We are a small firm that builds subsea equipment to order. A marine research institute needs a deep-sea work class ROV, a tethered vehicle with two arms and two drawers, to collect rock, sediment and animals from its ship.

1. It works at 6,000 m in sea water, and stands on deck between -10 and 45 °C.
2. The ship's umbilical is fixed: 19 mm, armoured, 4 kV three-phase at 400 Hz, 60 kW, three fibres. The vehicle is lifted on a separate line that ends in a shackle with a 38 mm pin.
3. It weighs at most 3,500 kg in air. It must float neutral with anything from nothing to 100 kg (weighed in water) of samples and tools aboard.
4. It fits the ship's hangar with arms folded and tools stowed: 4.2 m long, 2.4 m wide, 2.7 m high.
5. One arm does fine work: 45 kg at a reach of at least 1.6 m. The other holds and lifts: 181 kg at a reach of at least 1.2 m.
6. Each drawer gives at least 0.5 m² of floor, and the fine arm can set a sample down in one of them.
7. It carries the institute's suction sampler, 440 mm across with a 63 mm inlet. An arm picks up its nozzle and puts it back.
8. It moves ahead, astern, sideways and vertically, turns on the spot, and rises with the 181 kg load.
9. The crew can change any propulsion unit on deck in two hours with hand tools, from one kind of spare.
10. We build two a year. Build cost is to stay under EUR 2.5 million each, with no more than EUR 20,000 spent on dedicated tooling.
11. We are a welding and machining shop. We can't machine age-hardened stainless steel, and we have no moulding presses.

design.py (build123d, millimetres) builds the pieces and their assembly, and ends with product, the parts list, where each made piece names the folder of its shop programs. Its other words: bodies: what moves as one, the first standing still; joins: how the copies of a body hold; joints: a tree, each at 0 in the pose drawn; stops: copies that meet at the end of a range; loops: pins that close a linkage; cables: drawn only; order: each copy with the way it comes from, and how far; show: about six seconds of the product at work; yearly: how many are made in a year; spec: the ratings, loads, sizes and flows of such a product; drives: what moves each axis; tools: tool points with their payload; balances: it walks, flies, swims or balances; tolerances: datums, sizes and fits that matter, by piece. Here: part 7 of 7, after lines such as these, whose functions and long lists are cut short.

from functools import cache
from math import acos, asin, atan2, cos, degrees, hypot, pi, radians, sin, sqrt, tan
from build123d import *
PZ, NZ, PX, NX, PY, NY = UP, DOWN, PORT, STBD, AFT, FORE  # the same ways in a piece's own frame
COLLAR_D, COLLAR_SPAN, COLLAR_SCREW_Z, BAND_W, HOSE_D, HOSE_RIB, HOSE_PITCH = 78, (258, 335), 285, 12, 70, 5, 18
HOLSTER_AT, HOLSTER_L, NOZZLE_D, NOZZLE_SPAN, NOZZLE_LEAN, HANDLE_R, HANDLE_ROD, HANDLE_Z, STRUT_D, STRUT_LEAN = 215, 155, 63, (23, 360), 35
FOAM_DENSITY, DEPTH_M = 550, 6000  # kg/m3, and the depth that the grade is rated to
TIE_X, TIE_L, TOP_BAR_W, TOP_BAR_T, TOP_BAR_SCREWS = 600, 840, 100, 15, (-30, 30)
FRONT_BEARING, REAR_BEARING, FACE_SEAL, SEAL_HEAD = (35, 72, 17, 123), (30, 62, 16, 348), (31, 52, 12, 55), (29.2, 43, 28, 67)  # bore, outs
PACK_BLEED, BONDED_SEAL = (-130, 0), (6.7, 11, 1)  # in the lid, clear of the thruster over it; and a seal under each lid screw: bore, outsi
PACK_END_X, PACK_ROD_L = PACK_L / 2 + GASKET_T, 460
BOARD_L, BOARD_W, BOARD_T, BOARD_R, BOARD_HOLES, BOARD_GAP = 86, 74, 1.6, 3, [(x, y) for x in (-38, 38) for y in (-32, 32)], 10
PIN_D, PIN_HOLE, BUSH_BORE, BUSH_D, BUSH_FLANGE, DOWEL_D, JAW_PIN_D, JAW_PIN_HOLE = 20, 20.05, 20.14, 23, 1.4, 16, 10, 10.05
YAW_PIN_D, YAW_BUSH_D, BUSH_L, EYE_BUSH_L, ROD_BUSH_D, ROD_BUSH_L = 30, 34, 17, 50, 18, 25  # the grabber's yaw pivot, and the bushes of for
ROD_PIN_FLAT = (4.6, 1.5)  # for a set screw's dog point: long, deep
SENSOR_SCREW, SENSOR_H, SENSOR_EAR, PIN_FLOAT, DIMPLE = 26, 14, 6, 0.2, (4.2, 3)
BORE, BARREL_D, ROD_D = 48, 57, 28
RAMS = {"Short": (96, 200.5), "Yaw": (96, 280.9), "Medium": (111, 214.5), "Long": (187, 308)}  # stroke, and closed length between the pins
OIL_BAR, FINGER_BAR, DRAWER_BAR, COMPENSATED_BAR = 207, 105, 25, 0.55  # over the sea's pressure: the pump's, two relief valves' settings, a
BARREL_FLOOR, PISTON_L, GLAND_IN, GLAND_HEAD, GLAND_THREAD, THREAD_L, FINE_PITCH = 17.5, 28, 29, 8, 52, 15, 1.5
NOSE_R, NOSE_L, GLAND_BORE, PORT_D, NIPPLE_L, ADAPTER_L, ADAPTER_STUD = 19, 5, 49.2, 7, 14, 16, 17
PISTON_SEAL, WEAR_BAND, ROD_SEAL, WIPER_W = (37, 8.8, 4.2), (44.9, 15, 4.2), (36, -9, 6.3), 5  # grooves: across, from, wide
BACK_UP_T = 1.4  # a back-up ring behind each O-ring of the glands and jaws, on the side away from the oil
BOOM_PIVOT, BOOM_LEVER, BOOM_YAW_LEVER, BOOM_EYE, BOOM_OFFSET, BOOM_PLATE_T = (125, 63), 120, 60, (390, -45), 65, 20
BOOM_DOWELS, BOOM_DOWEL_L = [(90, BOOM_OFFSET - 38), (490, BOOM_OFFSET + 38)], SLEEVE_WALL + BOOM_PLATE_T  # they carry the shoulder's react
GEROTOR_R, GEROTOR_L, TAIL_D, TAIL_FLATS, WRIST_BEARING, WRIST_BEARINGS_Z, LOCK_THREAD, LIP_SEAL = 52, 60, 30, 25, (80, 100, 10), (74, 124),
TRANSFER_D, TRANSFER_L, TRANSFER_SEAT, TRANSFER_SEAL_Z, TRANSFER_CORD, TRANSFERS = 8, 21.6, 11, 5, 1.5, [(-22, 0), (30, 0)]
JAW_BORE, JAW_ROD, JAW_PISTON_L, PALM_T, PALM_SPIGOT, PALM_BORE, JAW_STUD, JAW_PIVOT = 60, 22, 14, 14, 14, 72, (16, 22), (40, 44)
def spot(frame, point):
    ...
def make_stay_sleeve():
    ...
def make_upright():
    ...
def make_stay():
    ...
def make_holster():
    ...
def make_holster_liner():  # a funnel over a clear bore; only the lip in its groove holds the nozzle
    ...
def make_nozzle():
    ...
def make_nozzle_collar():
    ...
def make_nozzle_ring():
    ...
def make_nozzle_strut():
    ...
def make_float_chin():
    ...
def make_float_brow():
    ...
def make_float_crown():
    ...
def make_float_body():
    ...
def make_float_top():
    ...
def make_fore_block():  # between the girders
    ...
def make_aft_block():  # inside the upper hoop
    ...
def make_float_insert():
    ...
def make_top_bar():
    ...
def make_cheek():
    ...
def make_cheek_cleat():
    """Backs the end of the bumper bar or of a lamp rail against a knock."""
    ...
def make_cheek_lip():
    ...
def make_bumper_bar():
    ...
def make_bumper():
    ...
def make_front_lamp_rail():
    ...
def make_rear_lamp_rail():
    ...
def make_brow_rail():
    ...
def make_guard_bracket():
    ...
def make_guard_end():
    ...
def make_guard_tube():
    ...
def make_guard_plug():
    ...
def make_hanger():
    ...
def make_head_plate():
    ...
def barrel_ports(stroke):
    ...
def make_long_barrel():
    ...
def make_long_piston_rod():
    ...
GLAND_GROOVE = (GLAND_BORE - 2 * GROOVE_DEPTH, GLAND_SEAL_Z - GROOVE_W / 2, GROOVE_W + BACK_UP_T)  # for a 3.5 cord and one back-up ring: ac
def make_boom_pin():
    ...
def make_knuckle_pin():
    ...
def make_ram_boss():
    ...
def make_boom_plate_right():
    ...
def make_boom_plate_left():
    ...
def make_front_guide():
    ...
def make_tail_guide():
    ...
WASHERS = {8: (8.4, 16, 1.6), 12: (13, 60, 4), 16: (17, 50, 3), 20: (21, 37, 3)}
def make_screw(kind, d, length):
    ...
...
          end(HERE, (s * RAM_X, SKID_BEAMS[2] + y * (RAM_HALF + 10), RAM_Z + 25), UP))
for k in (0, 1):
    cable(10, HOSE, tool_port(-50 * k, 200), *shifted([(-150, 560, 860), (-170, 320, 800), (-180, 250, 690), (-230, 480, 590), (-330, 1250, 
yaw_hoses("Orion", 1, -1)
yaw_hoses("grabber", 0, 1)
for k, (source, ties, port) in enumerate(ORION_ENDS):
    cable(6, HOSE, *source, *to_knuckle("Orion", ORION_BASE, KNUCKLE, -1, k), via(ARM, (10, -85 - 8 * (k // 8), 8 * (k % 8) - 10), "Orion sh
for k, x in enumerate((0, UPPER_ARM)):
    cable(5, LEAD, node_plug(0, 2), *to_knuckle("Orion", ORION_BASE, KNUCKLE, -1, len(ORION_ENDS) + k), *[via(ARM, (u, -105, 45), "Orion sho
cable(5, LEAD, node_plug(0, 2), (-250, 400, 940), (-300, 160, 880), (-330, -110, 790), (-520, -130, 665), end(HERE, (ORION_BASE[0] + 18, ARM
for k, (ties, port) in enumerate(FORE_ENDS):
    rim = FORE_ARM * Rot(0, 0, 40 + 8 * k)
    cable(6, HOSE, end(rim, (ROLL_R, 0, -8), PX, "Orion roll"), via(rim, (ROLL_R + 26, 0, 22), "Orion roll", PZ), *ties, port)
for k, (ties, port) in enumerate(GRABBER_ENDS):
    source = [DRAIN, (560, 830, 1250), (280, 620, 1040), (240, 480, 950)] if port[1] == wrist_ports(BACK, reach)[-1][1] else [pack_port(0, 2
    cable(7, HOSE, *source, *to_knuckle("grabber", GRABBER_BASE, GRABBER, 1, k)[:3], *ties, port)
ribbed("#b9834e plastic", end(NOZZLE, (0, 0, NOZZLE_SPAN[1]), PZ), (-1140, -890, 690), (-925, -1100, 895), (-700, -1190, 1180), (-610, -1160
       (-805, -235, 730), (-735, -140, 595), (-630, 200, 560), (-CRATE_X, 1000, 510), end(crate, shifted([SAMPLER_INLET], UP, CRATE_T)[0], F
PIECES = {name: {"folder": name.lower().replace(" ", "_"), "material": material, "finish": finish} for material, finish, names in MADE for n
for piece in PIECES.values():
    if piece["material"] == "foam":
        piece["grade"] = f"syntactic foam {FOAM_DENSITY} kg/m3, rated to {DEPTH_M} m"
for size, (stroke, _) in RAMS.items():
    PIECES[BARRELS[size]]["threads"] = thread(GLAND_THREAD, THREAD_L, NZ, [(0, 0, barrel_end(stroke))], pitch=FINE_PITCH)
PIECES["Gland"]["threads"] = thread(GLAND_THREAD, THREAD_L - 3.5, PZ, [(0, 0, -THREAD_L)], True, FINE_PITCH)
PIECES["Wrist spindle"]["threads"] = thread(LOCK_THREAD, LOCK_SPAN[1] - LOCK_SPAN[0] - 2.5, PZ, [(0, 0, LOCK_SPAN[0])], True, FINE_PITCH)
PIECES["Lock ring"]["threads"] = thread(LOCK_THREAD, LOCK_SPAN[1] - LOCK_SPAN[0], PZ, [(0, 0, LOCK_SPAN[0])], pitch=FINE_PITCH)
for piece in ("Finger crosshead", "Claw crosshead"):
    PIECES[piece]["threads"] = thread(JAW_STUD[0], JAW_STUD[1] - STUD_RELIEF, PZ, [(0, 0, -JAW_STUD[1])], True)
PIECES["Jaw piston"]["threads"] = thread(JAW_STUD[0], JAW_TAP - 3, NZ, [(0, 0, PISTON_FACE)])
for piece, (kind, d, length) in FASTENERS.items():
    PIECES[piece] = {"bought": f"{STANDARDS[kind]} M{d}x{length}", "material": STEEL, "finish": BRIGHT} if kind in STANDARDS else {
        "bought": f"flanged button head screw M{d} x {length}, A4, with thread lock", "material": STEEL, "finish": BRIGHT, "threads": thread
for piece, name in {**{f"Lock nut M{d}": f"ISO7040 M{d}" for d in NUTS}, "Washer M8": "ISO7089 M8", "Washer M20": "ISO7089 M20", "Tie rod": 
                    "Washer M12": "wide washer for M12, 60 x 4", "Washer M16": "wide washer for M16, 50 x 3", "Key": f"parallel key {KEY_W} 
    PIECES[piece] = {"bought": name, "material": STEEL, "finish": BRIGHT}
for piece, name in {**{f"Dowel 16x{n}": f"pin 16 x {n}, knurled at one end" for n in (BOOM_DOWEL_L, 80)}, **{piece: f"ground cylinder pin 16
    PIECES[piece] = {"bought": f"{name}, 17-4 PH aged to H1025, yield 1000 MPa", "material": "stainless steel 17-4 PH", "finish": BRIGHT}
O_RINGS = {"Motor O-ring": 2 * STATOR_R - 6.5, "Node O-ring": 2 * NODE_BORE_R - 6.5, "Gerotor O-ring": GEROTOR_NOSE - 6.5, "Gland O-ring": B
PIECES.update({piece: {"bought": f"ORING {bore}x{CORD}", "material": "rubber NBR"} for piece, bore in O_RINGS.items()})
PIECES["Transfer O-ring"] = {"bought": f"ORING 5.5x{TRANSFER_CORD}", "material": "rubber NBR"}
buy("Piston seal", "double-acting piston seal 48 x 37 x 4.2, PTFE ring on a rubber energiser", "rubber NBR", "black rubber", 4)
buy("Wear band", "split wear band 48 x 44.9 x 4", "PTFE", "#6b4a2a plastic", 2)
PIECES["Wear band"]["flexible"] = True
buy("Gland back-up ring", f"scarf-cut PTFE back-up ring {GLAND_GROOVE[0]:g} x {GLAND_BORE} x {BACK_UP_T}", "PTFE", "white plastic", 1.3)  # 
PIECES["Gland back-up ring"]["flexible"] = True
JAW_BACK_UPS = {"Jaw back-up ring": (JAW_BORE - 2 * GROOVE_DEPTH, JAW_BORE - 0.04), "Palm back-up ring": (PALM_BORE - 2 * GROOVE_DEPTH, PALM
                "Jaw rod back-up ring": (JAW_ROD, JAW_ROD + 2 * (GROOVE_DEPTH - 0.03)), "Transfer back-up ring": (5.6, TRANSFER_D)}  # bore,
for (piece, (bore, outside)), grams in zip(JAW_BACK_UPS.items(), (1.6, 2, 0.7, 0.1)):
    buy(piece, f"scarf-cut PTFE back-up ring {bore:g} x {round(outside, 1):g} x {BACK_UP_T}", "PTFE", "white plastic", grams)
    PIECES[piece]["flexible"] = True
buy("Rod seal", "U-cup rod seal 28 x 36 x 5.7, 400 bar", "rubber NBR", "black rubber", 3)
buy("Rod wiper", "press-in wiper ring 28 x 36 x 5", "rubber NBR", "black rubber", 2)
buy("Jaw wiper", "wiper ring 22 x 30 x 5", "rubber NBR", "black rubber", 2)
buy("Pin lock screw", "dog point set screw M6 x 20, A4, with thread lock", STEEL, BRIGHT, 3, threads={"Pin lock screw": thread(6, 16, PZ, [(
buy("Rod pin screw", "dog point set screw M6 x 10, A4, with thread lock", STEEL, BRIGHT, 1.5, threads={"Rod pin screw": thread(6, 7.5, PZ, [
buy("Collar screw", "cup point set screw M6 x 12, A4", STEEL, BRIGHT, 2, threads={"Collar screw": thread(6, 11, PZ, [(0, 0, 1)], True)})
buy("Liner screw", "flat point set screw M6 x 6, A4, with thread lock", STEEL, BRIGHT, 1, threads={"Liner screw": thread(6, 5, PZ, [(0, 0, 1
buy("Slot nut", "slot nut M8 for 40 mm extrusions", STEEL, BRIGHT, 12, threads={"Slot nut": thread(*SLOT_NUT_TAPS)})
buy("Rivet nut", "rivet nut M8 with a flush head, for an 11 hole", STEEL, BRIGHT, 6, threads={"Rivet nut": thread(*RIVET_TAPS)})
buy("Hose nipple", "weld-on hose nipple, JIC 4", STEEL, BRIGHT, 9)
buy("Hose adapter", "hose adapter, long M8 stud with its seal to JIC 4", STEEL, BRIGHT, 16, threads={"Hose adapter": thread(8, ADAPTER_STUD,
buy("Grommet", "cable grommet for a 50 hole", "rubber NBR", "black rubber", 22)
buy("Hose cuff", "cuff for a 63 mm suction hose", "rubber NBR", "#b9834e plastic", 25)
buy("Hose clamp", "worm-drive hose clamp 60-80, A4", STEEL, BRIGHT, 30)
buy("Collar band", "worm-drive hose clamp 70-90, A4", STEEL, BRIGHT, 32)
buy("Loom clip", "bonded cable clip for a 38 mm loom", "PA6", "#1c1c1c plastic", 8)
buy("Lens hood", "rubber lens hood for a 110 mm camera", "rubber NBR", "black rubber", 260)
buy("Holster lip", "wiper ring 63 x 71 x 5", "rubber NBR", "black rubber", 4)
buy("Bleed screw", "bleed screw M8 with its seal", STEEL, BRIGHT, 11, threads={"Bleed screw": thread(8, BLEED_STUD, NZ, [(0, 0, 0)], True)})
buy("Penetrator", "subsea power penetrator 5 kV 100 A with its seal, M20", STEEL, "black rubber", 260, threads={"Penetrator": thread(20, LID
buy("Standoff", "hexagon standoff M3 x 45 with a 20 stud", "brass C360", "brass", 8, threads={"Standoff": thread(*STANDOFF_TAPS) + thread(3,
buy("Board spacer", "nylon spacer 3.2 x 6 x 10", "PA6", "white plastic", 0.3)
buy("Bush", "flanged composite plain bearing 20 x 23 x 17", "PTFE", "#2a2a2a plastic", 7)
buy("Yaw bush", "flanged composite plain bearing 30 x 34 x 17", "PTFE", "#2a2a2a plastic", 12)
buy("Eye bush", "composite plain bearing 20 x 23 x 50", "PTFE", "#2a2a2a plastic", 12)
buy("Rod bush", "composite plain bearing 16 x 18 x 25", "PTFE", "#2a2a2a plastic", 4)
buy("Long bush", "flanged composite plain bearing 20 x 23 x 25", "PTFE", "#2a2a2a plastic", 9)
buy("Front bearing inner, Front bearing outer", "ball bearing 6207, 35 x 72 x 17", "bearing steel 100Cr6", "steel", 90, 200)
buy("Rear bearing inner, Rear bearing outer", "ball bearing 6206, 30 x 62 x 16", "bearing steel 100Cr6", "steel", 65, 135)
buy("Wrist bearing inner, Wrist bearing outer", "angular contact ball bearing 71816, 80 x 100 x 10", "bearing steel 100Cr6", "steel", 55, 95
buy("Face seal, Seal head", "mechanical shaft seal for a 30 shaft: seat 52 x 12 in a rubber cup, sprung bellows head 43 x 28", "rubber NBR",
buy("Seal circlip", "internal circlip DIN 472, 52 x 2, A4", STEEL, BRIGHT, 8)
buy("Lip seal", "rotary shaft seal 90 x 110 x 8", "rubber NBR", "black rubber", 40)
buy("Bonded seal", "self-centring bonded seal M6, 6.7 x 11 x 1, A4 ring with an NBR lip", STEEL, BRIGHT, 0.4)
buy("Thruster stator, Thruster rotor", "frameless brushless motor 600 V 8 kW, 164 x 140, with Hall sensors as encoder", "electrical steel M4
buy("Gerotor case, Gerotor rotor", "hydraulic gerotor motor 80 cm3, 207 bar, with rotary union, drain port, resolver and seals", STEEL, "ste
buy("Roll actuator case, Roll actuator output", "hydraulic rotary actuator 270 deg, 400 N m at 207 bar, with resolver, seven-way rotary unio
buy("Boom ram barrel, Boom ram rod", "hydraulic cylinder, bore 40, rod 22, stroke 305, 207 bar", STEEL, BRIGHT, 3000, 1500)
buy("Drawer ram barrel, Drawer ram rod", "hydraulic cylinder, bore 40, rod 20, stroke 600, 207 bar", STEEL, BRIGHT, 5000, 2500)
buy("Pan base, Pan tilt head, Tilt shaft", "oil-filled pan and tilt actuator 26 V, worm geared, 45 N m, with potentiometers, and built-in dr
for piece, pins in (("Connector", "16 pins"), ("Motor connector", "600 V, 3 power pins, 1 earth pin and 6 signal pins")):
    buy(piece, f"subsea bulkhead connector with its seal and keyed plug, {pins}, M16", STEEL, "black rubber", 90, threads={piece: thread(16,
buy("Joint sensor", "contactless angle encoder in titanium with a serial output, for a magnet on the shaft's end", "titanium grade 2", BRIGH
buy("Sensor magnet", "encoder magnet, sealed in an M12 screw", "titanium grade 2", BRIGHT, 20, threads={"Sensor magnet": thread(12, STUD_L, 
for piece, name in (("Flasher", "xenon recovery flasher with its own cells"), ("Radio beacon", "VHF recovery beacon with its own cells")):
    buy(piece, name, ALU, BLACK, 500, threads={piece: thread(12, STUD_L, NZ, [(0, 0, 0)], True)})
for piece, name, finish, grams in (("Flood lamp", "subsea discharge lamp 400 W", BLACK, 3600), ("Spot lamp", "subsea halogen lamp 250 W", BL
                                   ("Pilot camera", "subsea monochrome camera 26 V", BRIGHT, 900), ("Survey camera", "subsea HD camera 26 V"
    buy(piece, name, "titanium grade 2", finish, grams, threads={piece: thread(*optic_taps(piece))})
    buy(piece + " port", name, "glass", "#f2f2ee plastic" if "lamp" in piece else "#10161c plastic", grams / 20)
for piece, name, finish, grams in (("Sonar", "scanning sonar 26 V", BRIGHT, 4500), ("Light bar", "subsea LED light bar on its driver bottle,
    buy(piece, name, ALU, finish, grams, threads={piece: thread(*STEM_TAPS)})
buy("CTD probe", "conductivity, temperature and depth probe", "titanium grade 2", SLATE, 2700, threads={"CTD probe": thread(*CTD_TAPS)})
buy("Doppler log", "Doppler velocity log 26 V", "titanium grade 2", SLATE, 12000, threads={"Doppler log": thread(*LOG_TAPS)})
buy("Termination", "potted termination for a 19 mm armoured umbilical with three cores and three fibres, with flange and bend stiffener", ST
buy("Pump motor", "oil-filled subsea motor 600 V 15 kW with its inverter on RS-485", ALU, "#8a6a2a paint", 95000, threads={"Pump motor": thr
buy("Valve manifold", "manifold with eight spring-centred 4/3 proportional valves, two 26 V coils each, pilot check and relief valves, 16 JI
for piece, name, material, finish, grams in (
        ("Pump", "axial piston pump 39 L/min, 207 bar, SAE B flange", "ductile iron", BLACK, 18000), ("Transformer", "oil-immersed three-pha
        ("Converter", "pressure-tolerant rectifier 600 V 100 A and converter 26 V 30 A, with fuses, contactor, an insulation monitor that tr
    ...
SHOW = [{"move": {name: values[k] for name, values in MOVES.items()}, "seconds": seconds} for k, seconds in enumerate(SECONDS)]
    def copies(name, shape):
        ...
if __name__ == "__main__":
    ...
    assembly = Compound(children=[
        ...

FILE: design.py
        *copies("Front guide", make_front_guide()),  # Front guide
        *copies("Tail guide", make_tail_guide()),  # Tail guide
        *copies("Long barrel", make_long_barrel()),  # Long barrel
        *copies("Long piston rod", make_long_piston_rod()),  # Long piston rod
        *copies("Boom plate left", make_boom_plate_left()),  # Boom plate left
        *copies("Ram boss", make_ram_boss()),  # Ram boss
        *copies("Boom plate right", make_boom_plate_right()),  # Boom plate right
        *copies("Boom pin", make_boom_pin()),  # Boom pin
        *copies("Knuckle pin", make_knuckle_pin()),  # Knuckle pin
        *copies("Float body", make_float_body()),  # Float body
        *copies("Float top", make_float_top()),  # Float top
        *copies("Float chin", make_float_chin()),  # Float chin
        *copies("Float brow", make_float_brow()),  # Float brow
        *copies("Float crown", make_float_crown()),  # Float crown
        *copies("Fore block", make_fore_block()),  # Fore block
        *copies("Aft block", make_aft_block()),  # Aft block
        *copies("Float insert", make_float_insert()),  # Float insert
        *copies("Top bar", make_top_bar()),  # Top bar
        *copies("Upright", make_upright()),  # Upright
        *copies("Brow rail", make_brow_rail()),  # Brow rail
        *copies("Head plate", make_head_plate()),  # Head plate
        *copies("Front lamp rail", make_front_lamp_rail()),  # Front lamp rail
        *copies("Rear lamp rail", make_rear_lamp_rail()),  # Rear lamp rail
        *copies("Guard bracket", make_guard_bracket()),  # Guard bracket
        *copies("Guard tube", make_guard_tube()),  # Guard tube
        *copies("Guard plug", make_guard_plug()),  # Guard plug
        *copies("Guard end", make_guard_end()),  # Guard end
        *copies("Hanger", make_hanger()),  # Hanger
        *copies("Bumper bar", make_bumper_bar()),  # Bumper bar
        *copies("Bumper", make_bumper()),  # Bumper
        *copies("Cheek", make_cheek()),  # Cheek
        *copies("Cheek lip", make_cheek_lip()),  # Cheek lip
        *copies("Cheek cleat", make_cheek_cleat()),  # Cheek cleat
        *copies("Stay", make_stay()),  # Stay
        *copies("Stay sleeve", make_stay_sleeve()),  # Stay sleeve
        *copies("Holster", make_holster()),  # Holster
        *copies("Holster liner", make_holster_liner()),  # Holster liner
        *copies("Nozzle", make_nozzle()),  # Nozzle
        *copies("Nozzle strut", make_nozzle_strut()),  # Nozzle strut
        *copies("Nozzle ring", make_nozzle_ring()),  # Nozzle ring
        *copies("Nozzle collar", make_nozzle_collar()),  # Nozzle collar
        *copies("Rivet nut", make_rivet_nut()),  # Rivet nut
        *copies("Washer M8", make_ring(*WASHERS[8])),  # Washer M8
        *copies("Anode", make_anode()),  # Anode
        *copies("Washer M16", make_ring(*WASHERS[16])),  # Washer M16
        *copies("Lock nut M16", make_nut(16)),  # Lock nut M16
        *copies("Lock nut M10", make_nut(10)),  # Lock nut M10
        *copies("Drawer ram barrel", make_drawer_ram_barrel()),  # Drawer ram barrel
        *copies("Drawer ram rod", make_drawer_ram_rod()),  # Drawer ram rod
        *copies("Suction sampler", make_suction_sampler()),  # Suction sampler
        *copies("Grommet", make_grommet()),  # Grommet
        *copies("Lock nut M20", make_nut(20)),  # Lock nut M20
        *copies("Termination", make_termination()),  # Termination
        *copies("Transformer", make_transformer()),  # Transformer
        *copies("Converter", make_converter()),  # Converter
        *copies("Penetrator", make_penetrator()),  # Penetrator
        *copies("Bleed screw", make_bleed_screw()),  # Bleed screw
        *copies("Hose adapter", make_hose_adapter()),  # Hose adapter
        *copies("Thruster drive", make_thruster_drive()),  # Thruster drive
        *copies("Pump motor", make_pump_motor()),  # Pump motor
        *copies("Pump", make_pump()),  # Pump
        *copies("Oil filter", make_oil_filter()),  # Oil filter
        *copies("Junction box", make_junction_box()),  # Junction box
        *copies("Compensator", make_compensator()),  # Compensator
        *copies("Lamp dimmer", make_lamp_dimmer()),  # Lamp dimmer
        *copies("Reservoir", make_reservoir()),  # Reservoir
        *copies("Tool valve pack", make_tool_valve_pack()),  # Tool valve pack
        *copies("Heading unit", make_heading_unit()),  # Heading unit
        *copies("Telemetry hub", make_telemetry_hub()),  # Telemetry hub
        *copies("Trim weight", make_trim_weight()),  # Trim weight
        *copies("Valve manifold", make_valve_manifold()),  # Valve manifold
        *copies("Board spacer", make_ring(3.2, 6, BOARD_GAP)),  # Board spacer
        *copies("Connector", make_connector()),  # Connector
        *copies("Motor connector", make_connector()),  # Motor connector
        *copies("Bonded seal", make_ring(*BONDED_SEAL)),  # Bonded seal
        *copies("Pack rod", make_rod(8, PACK_ROD_L)),  # Pack rod
        *copies("Lock nut M8", make_nut(8)),  # Lock nut M8
        *copies("Doppler log", make_doppler_log()),  # Doppler log
        *copies("Node O-ring", make_o_ring(O_RINGS["Node O-ring"])),  # Node O-ring
        *copies("Standoff", make_standoff()),  # Standoff
        *copies("Multiplexer card", make_multiplexer_card()),  # Multiplexer card
        *copies("Thruster stator", make_stator()),  # Thruster stator
        *copies("Thruster rotor", make_rotor()),  # Thruster rotor
        *copies("Front bearing inner", make_bearing_ring(FRONT_BEARING, False)),  # Front bearing inner
        *copies("Front bearing outer", make_bearing_ring(FRONT_BEARING, True)),  # Front bearing outer
        *copies("Rear bearing inner", make_bearing_ring(REAR_BEARING, False)),  # Rear bearing inner
        *copies("Rear bearing outer", make_bearing_ring(REAR_BEARING, True)),  # Rear bearing outer
        *copies("Motor O-ring", make_o_ring(O_RINGS["Motor O-ring"])),  # Motor O-ring
        *copies("Face seal", make_ring(*FACE_SEAL[:3])),  # Face seal
        *copies("Seal head", make_ring(*SEAL_HEAD[:3])),  # Seal head
        *copies("Seal circlip", make_circlip()),  # Seal circlip
        *copies("Key", make_key()),  # Key
        *copies("Washer M20", make_ring(*WASHERS[20])),  # Washer M20
        *copies("Pan base", make_pan_base()),  # Pan base
        *copies("Pan tilt head", make_pan_tilt_head()),  # Pan tilt head
        *copies("Tilt shaft", make_tilt_shaft()),  # Tilt shaft
        *copies("Zoom camera", make_optic("Zoom camera")),  # Zoom camera
        *copies("Zoom camera port", make_optic_port("Zoom camera")),  # Zoom camera port
        *copies("Survey camera", make_optic("Survey camera")),  # Survey camera
        *copies("Survey camera port", make_optic_port("Survey camera")),  # Survey camera port
        *copies("Lens hood", make_lens_hood()),  # Lens hood
        *copies("Hose nipple", make_hose_nipple()),  # Hose nipple
        *copies("Eye bush", make_bush(EYE_BUSH_L, flange=0)),  # Eye bush
        *copies("Rod bush", make_bush(ROD_BUSH_L, DOWEL_D, ROD_BUSH_D, 0)),  # Rod bush
        *copies("Wear band", make_wear_band()),  # Wear band
        *copies("Piston seal", make_ring(PISTON_SEAL[0], GLAND_BORE, 4)),  # Piston seal
        *copies("Gland back-up ring", make_ring(GLAND_GROOVE[0], GLAND_BORE, BACK_UP_T)),  # Gland back-up ring
        *copies("Jaw back-up ring", make_back_up_ring(*JAW_BACK_UPS["Jaw back-up ring"])),  # Jaw back-up ring
        *copies("Palm back-up ring", make_back_up_ring(*JAW_BACK_UPS["Palm back-up ring"])),  # Palm back-up ring
        *copies("Jaw rod back-up ring", make_back_up_ring(*JAW_BACK_UPS["Jaw rod back-up ring"])),  # Jaw rod back-up ring
        *copies("Transfer back-up ring", make_back_up_ring(*JAW_BACK_UPS["Transfer back-up ring"])),  # Transfer back-up ring
        *copies("Gland O-ring", make_o_ring(O_RINGS["Gland O-ring"])),  # Gland O-ring
        *copies("Rod seal", make_rod_seal()),  # Rod seal
        *copies("Rod wiper", make_wiper(ROD_D)),  # Rod wiper
        *copies("Dowel 16x80", make_dowel(80)),  # Dowel 16x80
        *copies("Bush", make_bush(BUSH_L)),  # Bush
        *copies("Pin lock screw", make_set_screw(20, DIMPLE[1])),  # Pin lock screw
        *copies("Sensor magnet", make_sensor_magnet()),  # Sensor magnet
        *copies("Joint sensor", make_joint_sensor()),  # Joint sensor
        *copies("Dowel 16x28", make_dowel(BOOM_DOWEL_L, BOOM_PLATE_T)),  # Dowel 16x28
        *copies("Rod pin", make_rod_pin(*ROD_PINS["Rod pin"])),  # Rod pin
        *copies("Yaw rod pin", make_rod_pin(*ROD_PINS["Yaw rod pin"])),  # Yaw rod pin
        *copies("Rod pin screw", make_set_screw(10, ROD_PIN_FLAT[1])),  # Rod pin screw
        *copies("Roll actuator case", make_roll_case()),  # Roll actuator case
        *copies("Roll actuator output", make_roll_output()),  # Roll actuator output
        *copies("Wrist bearing inner", make_bearing_ring(WRIST_BEARING, False)),  # Wrist bearing inner
        *copies("Wrist bearing outer", make_bearing_ring(WRIST_BEARING, True)),  # Wrist bearing outer
        *copies("Lip seal", make_ring(*LIP_SEAL[:3])),  # Lip seal
        *copies("Transfer O-ring", make_o_ring(5.5, TRANSFER_CORD)),  # Transfer O-ring
        *copies("Gerotor case", make_gerotor_case()),  # Gerotor case
        *copies("Gerotor rotor", make_gerotor_rotor()),  # Gerotor rotor
        *copies("Gerotor O-ring", make_o_ring(O_RINGS["Gerotor O-ring"])),  # Gerotor O-ring
        *copies("Palm O-ring", make_o_ring(O_RINGS["Palm O-ring"])),  # Palm O-ring
        *copies("Jaw rod O-ring", make_o_ring(O_RINGS["Jaw rod O-ring"])),  # Jaw rod O-ring
        *copies("Jaw wiper", make_wiper(JAW_ROD)),  # Jaw wiper
        *copies("Jaw O-ring", make_o_ring(O_RINGS["Jaw O-ring"])),  # Jaw O-ring
        *copies("Yaw bush", make_bush(BUSH_L, YAW_PIN_D, YAW_BUSH_D, 21)),  # Yaw bush
        *copies("Long bush", make_bush(25)),  # Long bush
        *copies("Boom ram barrel", make_boom_ram_barrel()),  # Boom ram barrel
        *copies("Boom ram rod", make_boom_ram_rod()),  # Boom ram rod
        *copies("Loom clip", make_loom_clip()),  # Loom clip
        *copies("Tie rod", make_rod(16, TIE_L)),  # Tie rod
        *copies("Flasher", make_beacon()),  # Flasher
        *copies("Radio beacon", make_beacon()),  # Radio beacon
        *copies("Lock nut M12", make_nut(12)),  # Lock nut M12
        *copies("Washer M12", make_ring(*WASHERS[12])),  # Washer M12
        *copies("Slot nut", make_slot_nut()),  # Slot nut
        *copies("CTD probe", make_ctd_probe()),  # CTD probe
        *copies("Pilot camera", make_optic("Pilot camera")),  # Pilot camera
        *copies("Pilot camera port", make_optic_port("Pilot camera")),  # Pilot camera port
        *copies("Transponder", make_transponder()),  # Transponder
        *copies("Sonar", make_sonar()),  # Sonar
        *copies("Light bar", make_light_bar()),  # Light bar
        *copies("Flash", make_flash()),  # Flash
        *copies("Flood lamp", make_optic("Flood lamp")),  # Flood lamp
        *copies("Flood lamp port", make_optic_port("Flood lamp")),  # Flood lamp port
        *copies("Spot lamp", make_optic("Spot lamp")),  # Spot lamp
        *copies("Spot lamp port", make_optic_port("Spot lamp")),  # Spot lamp port
        *copies("Liner screw", make_set_screw(6)),  # Liner screw
        *copies("Holster lip", make_wiper(NOZZLE_D)),  # Holster lip
        *copies("Collar band", make_hose_clamp(COLLAR_D)),  # Collar band
        *copies("Collar screw", make_set_screw(12)),  # Collar screw
        *copies("Hose cuff", make_ring(NOZZLE_D - 0.6, HOSE_D, NOZZLE_SPAN[1] - COLLAR_SPAN[1])),  # Hose cuff
        *copies("Hose clamp", make_hose_clamp(HOSE_D)),  # Hose clamp
        *copies("Bolt M12x120", make_screw("Bolt", 12, 120)),  # Bolt M12x120
        *copies("Bolt M12x40", make_screw("Bolt", 12, 40)),  # Bolt M12x40
        *copies("Bolt M12x45", make_screw("Bolt", 12, 45)),  # Bolt M12x45
        *copies("Bolt M12x70", make_screw("Bolt", 12, 70)),  # Bolt M12x70
        *copies("Bolt M12x80", make_screw("Bolt", 12, 80)),  # Bolt M12x80
        *copies("Bolt M16x100", make_screw("Bolt", 16, 100)),  # Bolt M16x100
        *copies("Bolt M16x25", make_screw("Bolt", 16, 25)),  # Bolt M16x25
        *copies("Bolt M20x90", make_screw("Bolt", 20, 90)),  # Bolt M20x90
        *copies("Button screw M8x16 with thread lock", make_screw("Button screw", 8, 16)),  # Button screw M8x16 with thread lock
        *copies("Countersunk screw M10x70", make_screw("Countersunk screw", 10, 70)),  # Countersunk screw M10x70
        *copies("Flange screw M12x20", make_screw("Flange screw", 12, 20)),  # Flange screw M12x20
        *copies("Flange screw M12x35", make_screw("Flange screw", 12, 35)),  # Flange screw M12x35
        *copies("Flange screw M6x10", make_screw("Flange screw", 6, 10)),  # Flange screw M6x10
        *copies("Flange screw M6x16", make_screw("Flange screw", 6, 16)),  # Flange screw M6x16
        *copies("Flange screw M6x20", make_screw("Flange screw", 6, 20)),  # Flange screw M6x20
        *copies("Screw M10x25", make_screw("Screw", 10, 25)),  # Screw M10x25
        *copies("Screw M12x170", make_screw("Screw", 12, 170)),  # Screw M12x170
        *copies("Screw M12x35", make_screw("Screw", 12, 35)),  # Screw M12x35
        *copies("Screw M12x40", make_screw("Screw", 12, 40)),  # Screw M12x40
        *copies("Screw M3x20", make_screw("Screw", 3, 20)),  # Screw M3x20
        *copies("Screw M3x8", make_screw("Screw", 3, 8)),  # Screw M3x8
        *copies("Screw M6x10", make_screw("Screw", 6, 10)),  # Screw M6x10
        *copies("Screw M6x16", make_screw("Screw", 6, 16)),  # Screw M6x16
        *copies("Screw M6x20", make_screw("Screw", 6, 20)),  # Screw M6x20
        *copies("Screw M6x25", make_screw("Screw", 6, 25)),  # Screw M6x25
        *copies("Screw M6x35", make_screw("Screw", 6, 35)),  # Screw M6x35
        *copies("Screw M6x40", make_screw("Screw", 6, 40)),  # Screw M6x40
        *copies("Screw M6x8", make_screw("Screw", 6, 8)),  # Screw M6x8
        *copies("Screw M8x10", make_screw("Screw", 8, 10)),  # Screw M8x10
        *copies("Screw M8x110", make_screw("Screw", 8, 110)),  # Screw M8x110
        *copies("Screw M8x12", make_screw("Screw", 8, 12)),  # Screw M8x12
        *copies("Screw M8x16", make_screw("Screw", 8, 16)),  # Screw M8x16
        *copies("Screw M8x20", make_screw("Screw", 8, 20)),  # Screw M8x20
        *copies("Screw M8x25", make_screw("Screw", 8, 25)),  # Screw M8x25
        *copies("Screw M8x30", make_screw("Screw", 8, 30)),  # Screw M8x30
        *copies("Screw M8x35", make_screw("Screw", 8, 35)),  # Screw M8x35
        *copies("Screw M8x40", make_screw("Screw", 8, 40)),  # Screw M8x40
        *copies("Screw M8x55", make_screw("Screw", 8, 55)),  # Screw M8x55
        *copies("Screw M8x60", make_screw("Screw", 8, 60)),  # Screw M8x60
        *copies("Screw M8x65", make_screw("Screw", 8, 65)),  # Screw M8x65
    ])

product = {
    "name": "KIEL 6000 deep-sea work class ROV, an underwater robot with two hydraulic arms",
    "yearly": 2,
    "pieces": PIECES,

    "bodies": BODIES,
    # Every screw that has no lock nut is set with thread lock, over a barrier paste where it meets aluminium; the joins don't list it
    "joins": JOINS,
    # A barrel, crank, link or finger has no range of its own, and swings as far as its loop takes it; the one given is a bound
    # The Orion's ranges are its cylinders' full strokes; within them the pilot keeps it clear of the stay, the hose and the tray.
    "joints": JOINTS,
    "loops": LOOPS,
    "stops": STOPS,
    # A cylinder is rated by its push, but the boom's and the jaws' by their pull
    "drives": DRIVES,
    "tools": [{"on": "Finger palm-1", "at": spot(ORION_PALM, (0, 0, 190)), "payload_kg": 45}, {"on": "Claw palm-1", "at": spot(GRABBER_PALM, (0, 0, 250)), "payload_kg": 181}],
    "balances": True,  # it swims
    # Rails: 4 kV three-phase, 9 A, from the ship through the umbilical to the transformer; 600 V 100 A and 26 V 30 A from the converter beside it.
    # Earth: straps run from the umbilical's armour to the tank's lid, on to its floor, which bears the transformer, and on to the deck plate; from studs in that plate, one runs to each drive, dimmer, the junction box and the pump motor.
    #        Each motor's and lamp's cable has an earth core; in a thruster it ends on a screw inside the cap. The pads under all lugs, under the transformer's feet and between a motor's cap and housing are masked, and stay bare.
    #        The converter's insulation monitor watches the 600 V rail, opens its contactor at a fault and reports it; each dimmer trips on an earth fault of its 120 V.
    # 600 V: a tank plug feeds the junction box, which feeds each thruster drive through a 25 A fuse; each drive has one cable to its motor, with three phases, earth and five Hall wires.
    #        Through 4 A fuses it feeds two dimmers, which give the six lamps 120 V. Another tank plug feeds the pump motor's inverter, 28 A. Drives and dimmers take their orders over a data pair in the same cables.
    # Data: the umbilical's fibres end in the telemetry hub. It has Ethernet to each node's multiplexer card, and eight RS-485 lines: to the junction box, the pump's inverter, the converter, the three valve packs and both pan and tilt units.
    # 26 V: a tank plug feeds the hub. Its ten outlets, fused at 8 A, feed the four nodes, the three valve packs, the light bar and both pan and tilt units, whose drivers read their potentiometers.
    #        Of a plug's 16 pins, the Orion's first three encoders take 8; on another plug, its pitch encoder and two resolvers take 14; two cameras and the flash take 13.
    #        A multi-core cable is drawn as one line, and cables that share a plug are the legs of one moulded splitter; most of their ties are not drawn
    # Valves: two switch boards in each pack drive its 16 coils, 0.65 A each, one for each way of a valve. Pilot check valves are the arms' and drawers' brakes.
    #        Oil at 207 bar, 39 L/min, runs from the first reservoir through the pump and the first filter to the three packs, and back through the second filter and a 19 mm hose; the pump's case and each wrist drain into that reservoir.
    #        Two hoses run to each function, the forearm's through a rotary union. Relief valves hold the Orion's jaw to 105 bar and the drawers to 25 bar. The hoses' end fittings are not drawn
    # Oil-filled housings are bled as they are mounted, at the screws that lie uppermost. The tank's 59 L have 10.6 L of compensation, for a swing of 4.9 L.
    # Stop: the button, and the 4 kV side's insulation monitor and contactor, are on the ship; without data the boards, drives and the pump's inverter switch off, and the thrusters and arms stop.
    "cables": CABLES,
    "order": STEPS[0],
    "tolerances": {"together": [[f"Boom plate {side}", "Boom sleeve"] for side in ("left", "right")]},  # the dowels' holes are reamed with both pivots on one pin
    "show": SHOW,
    # It is launched on a line that is shackled to the lift bar's eye
    "spec": {"grams": 3500000, "size": [None, 3500, 2400], "depth_m": DEPTH_M, "volts": 4000, "watts": 60000, "use": "wet, outdoor", "celsius": [-10, 45],
             "flows": [{"of": "oil", "bar": OIL_BAR, "bore": 4, "in": spot(CYLINDERS["Orion shoulder"][0], shifted(barrel_ports(RAMS["Medium"][0]), NX, 2)[0]), "out": spot(CYLINDERS["Orion shoulder"][0], (0, 0, BARREL_FLOOR + 10))}],
             "loads": [*[{"in": f"{size} barrel-1", "bar": OIL_BAR} for size in ("Short", "Medium", "Long")], *[{"in": name, "bar": COMPENSATED_BAR} for name in ("Tank lid-1", "Pack cover-1", "Pack port plate-1")]]},
}
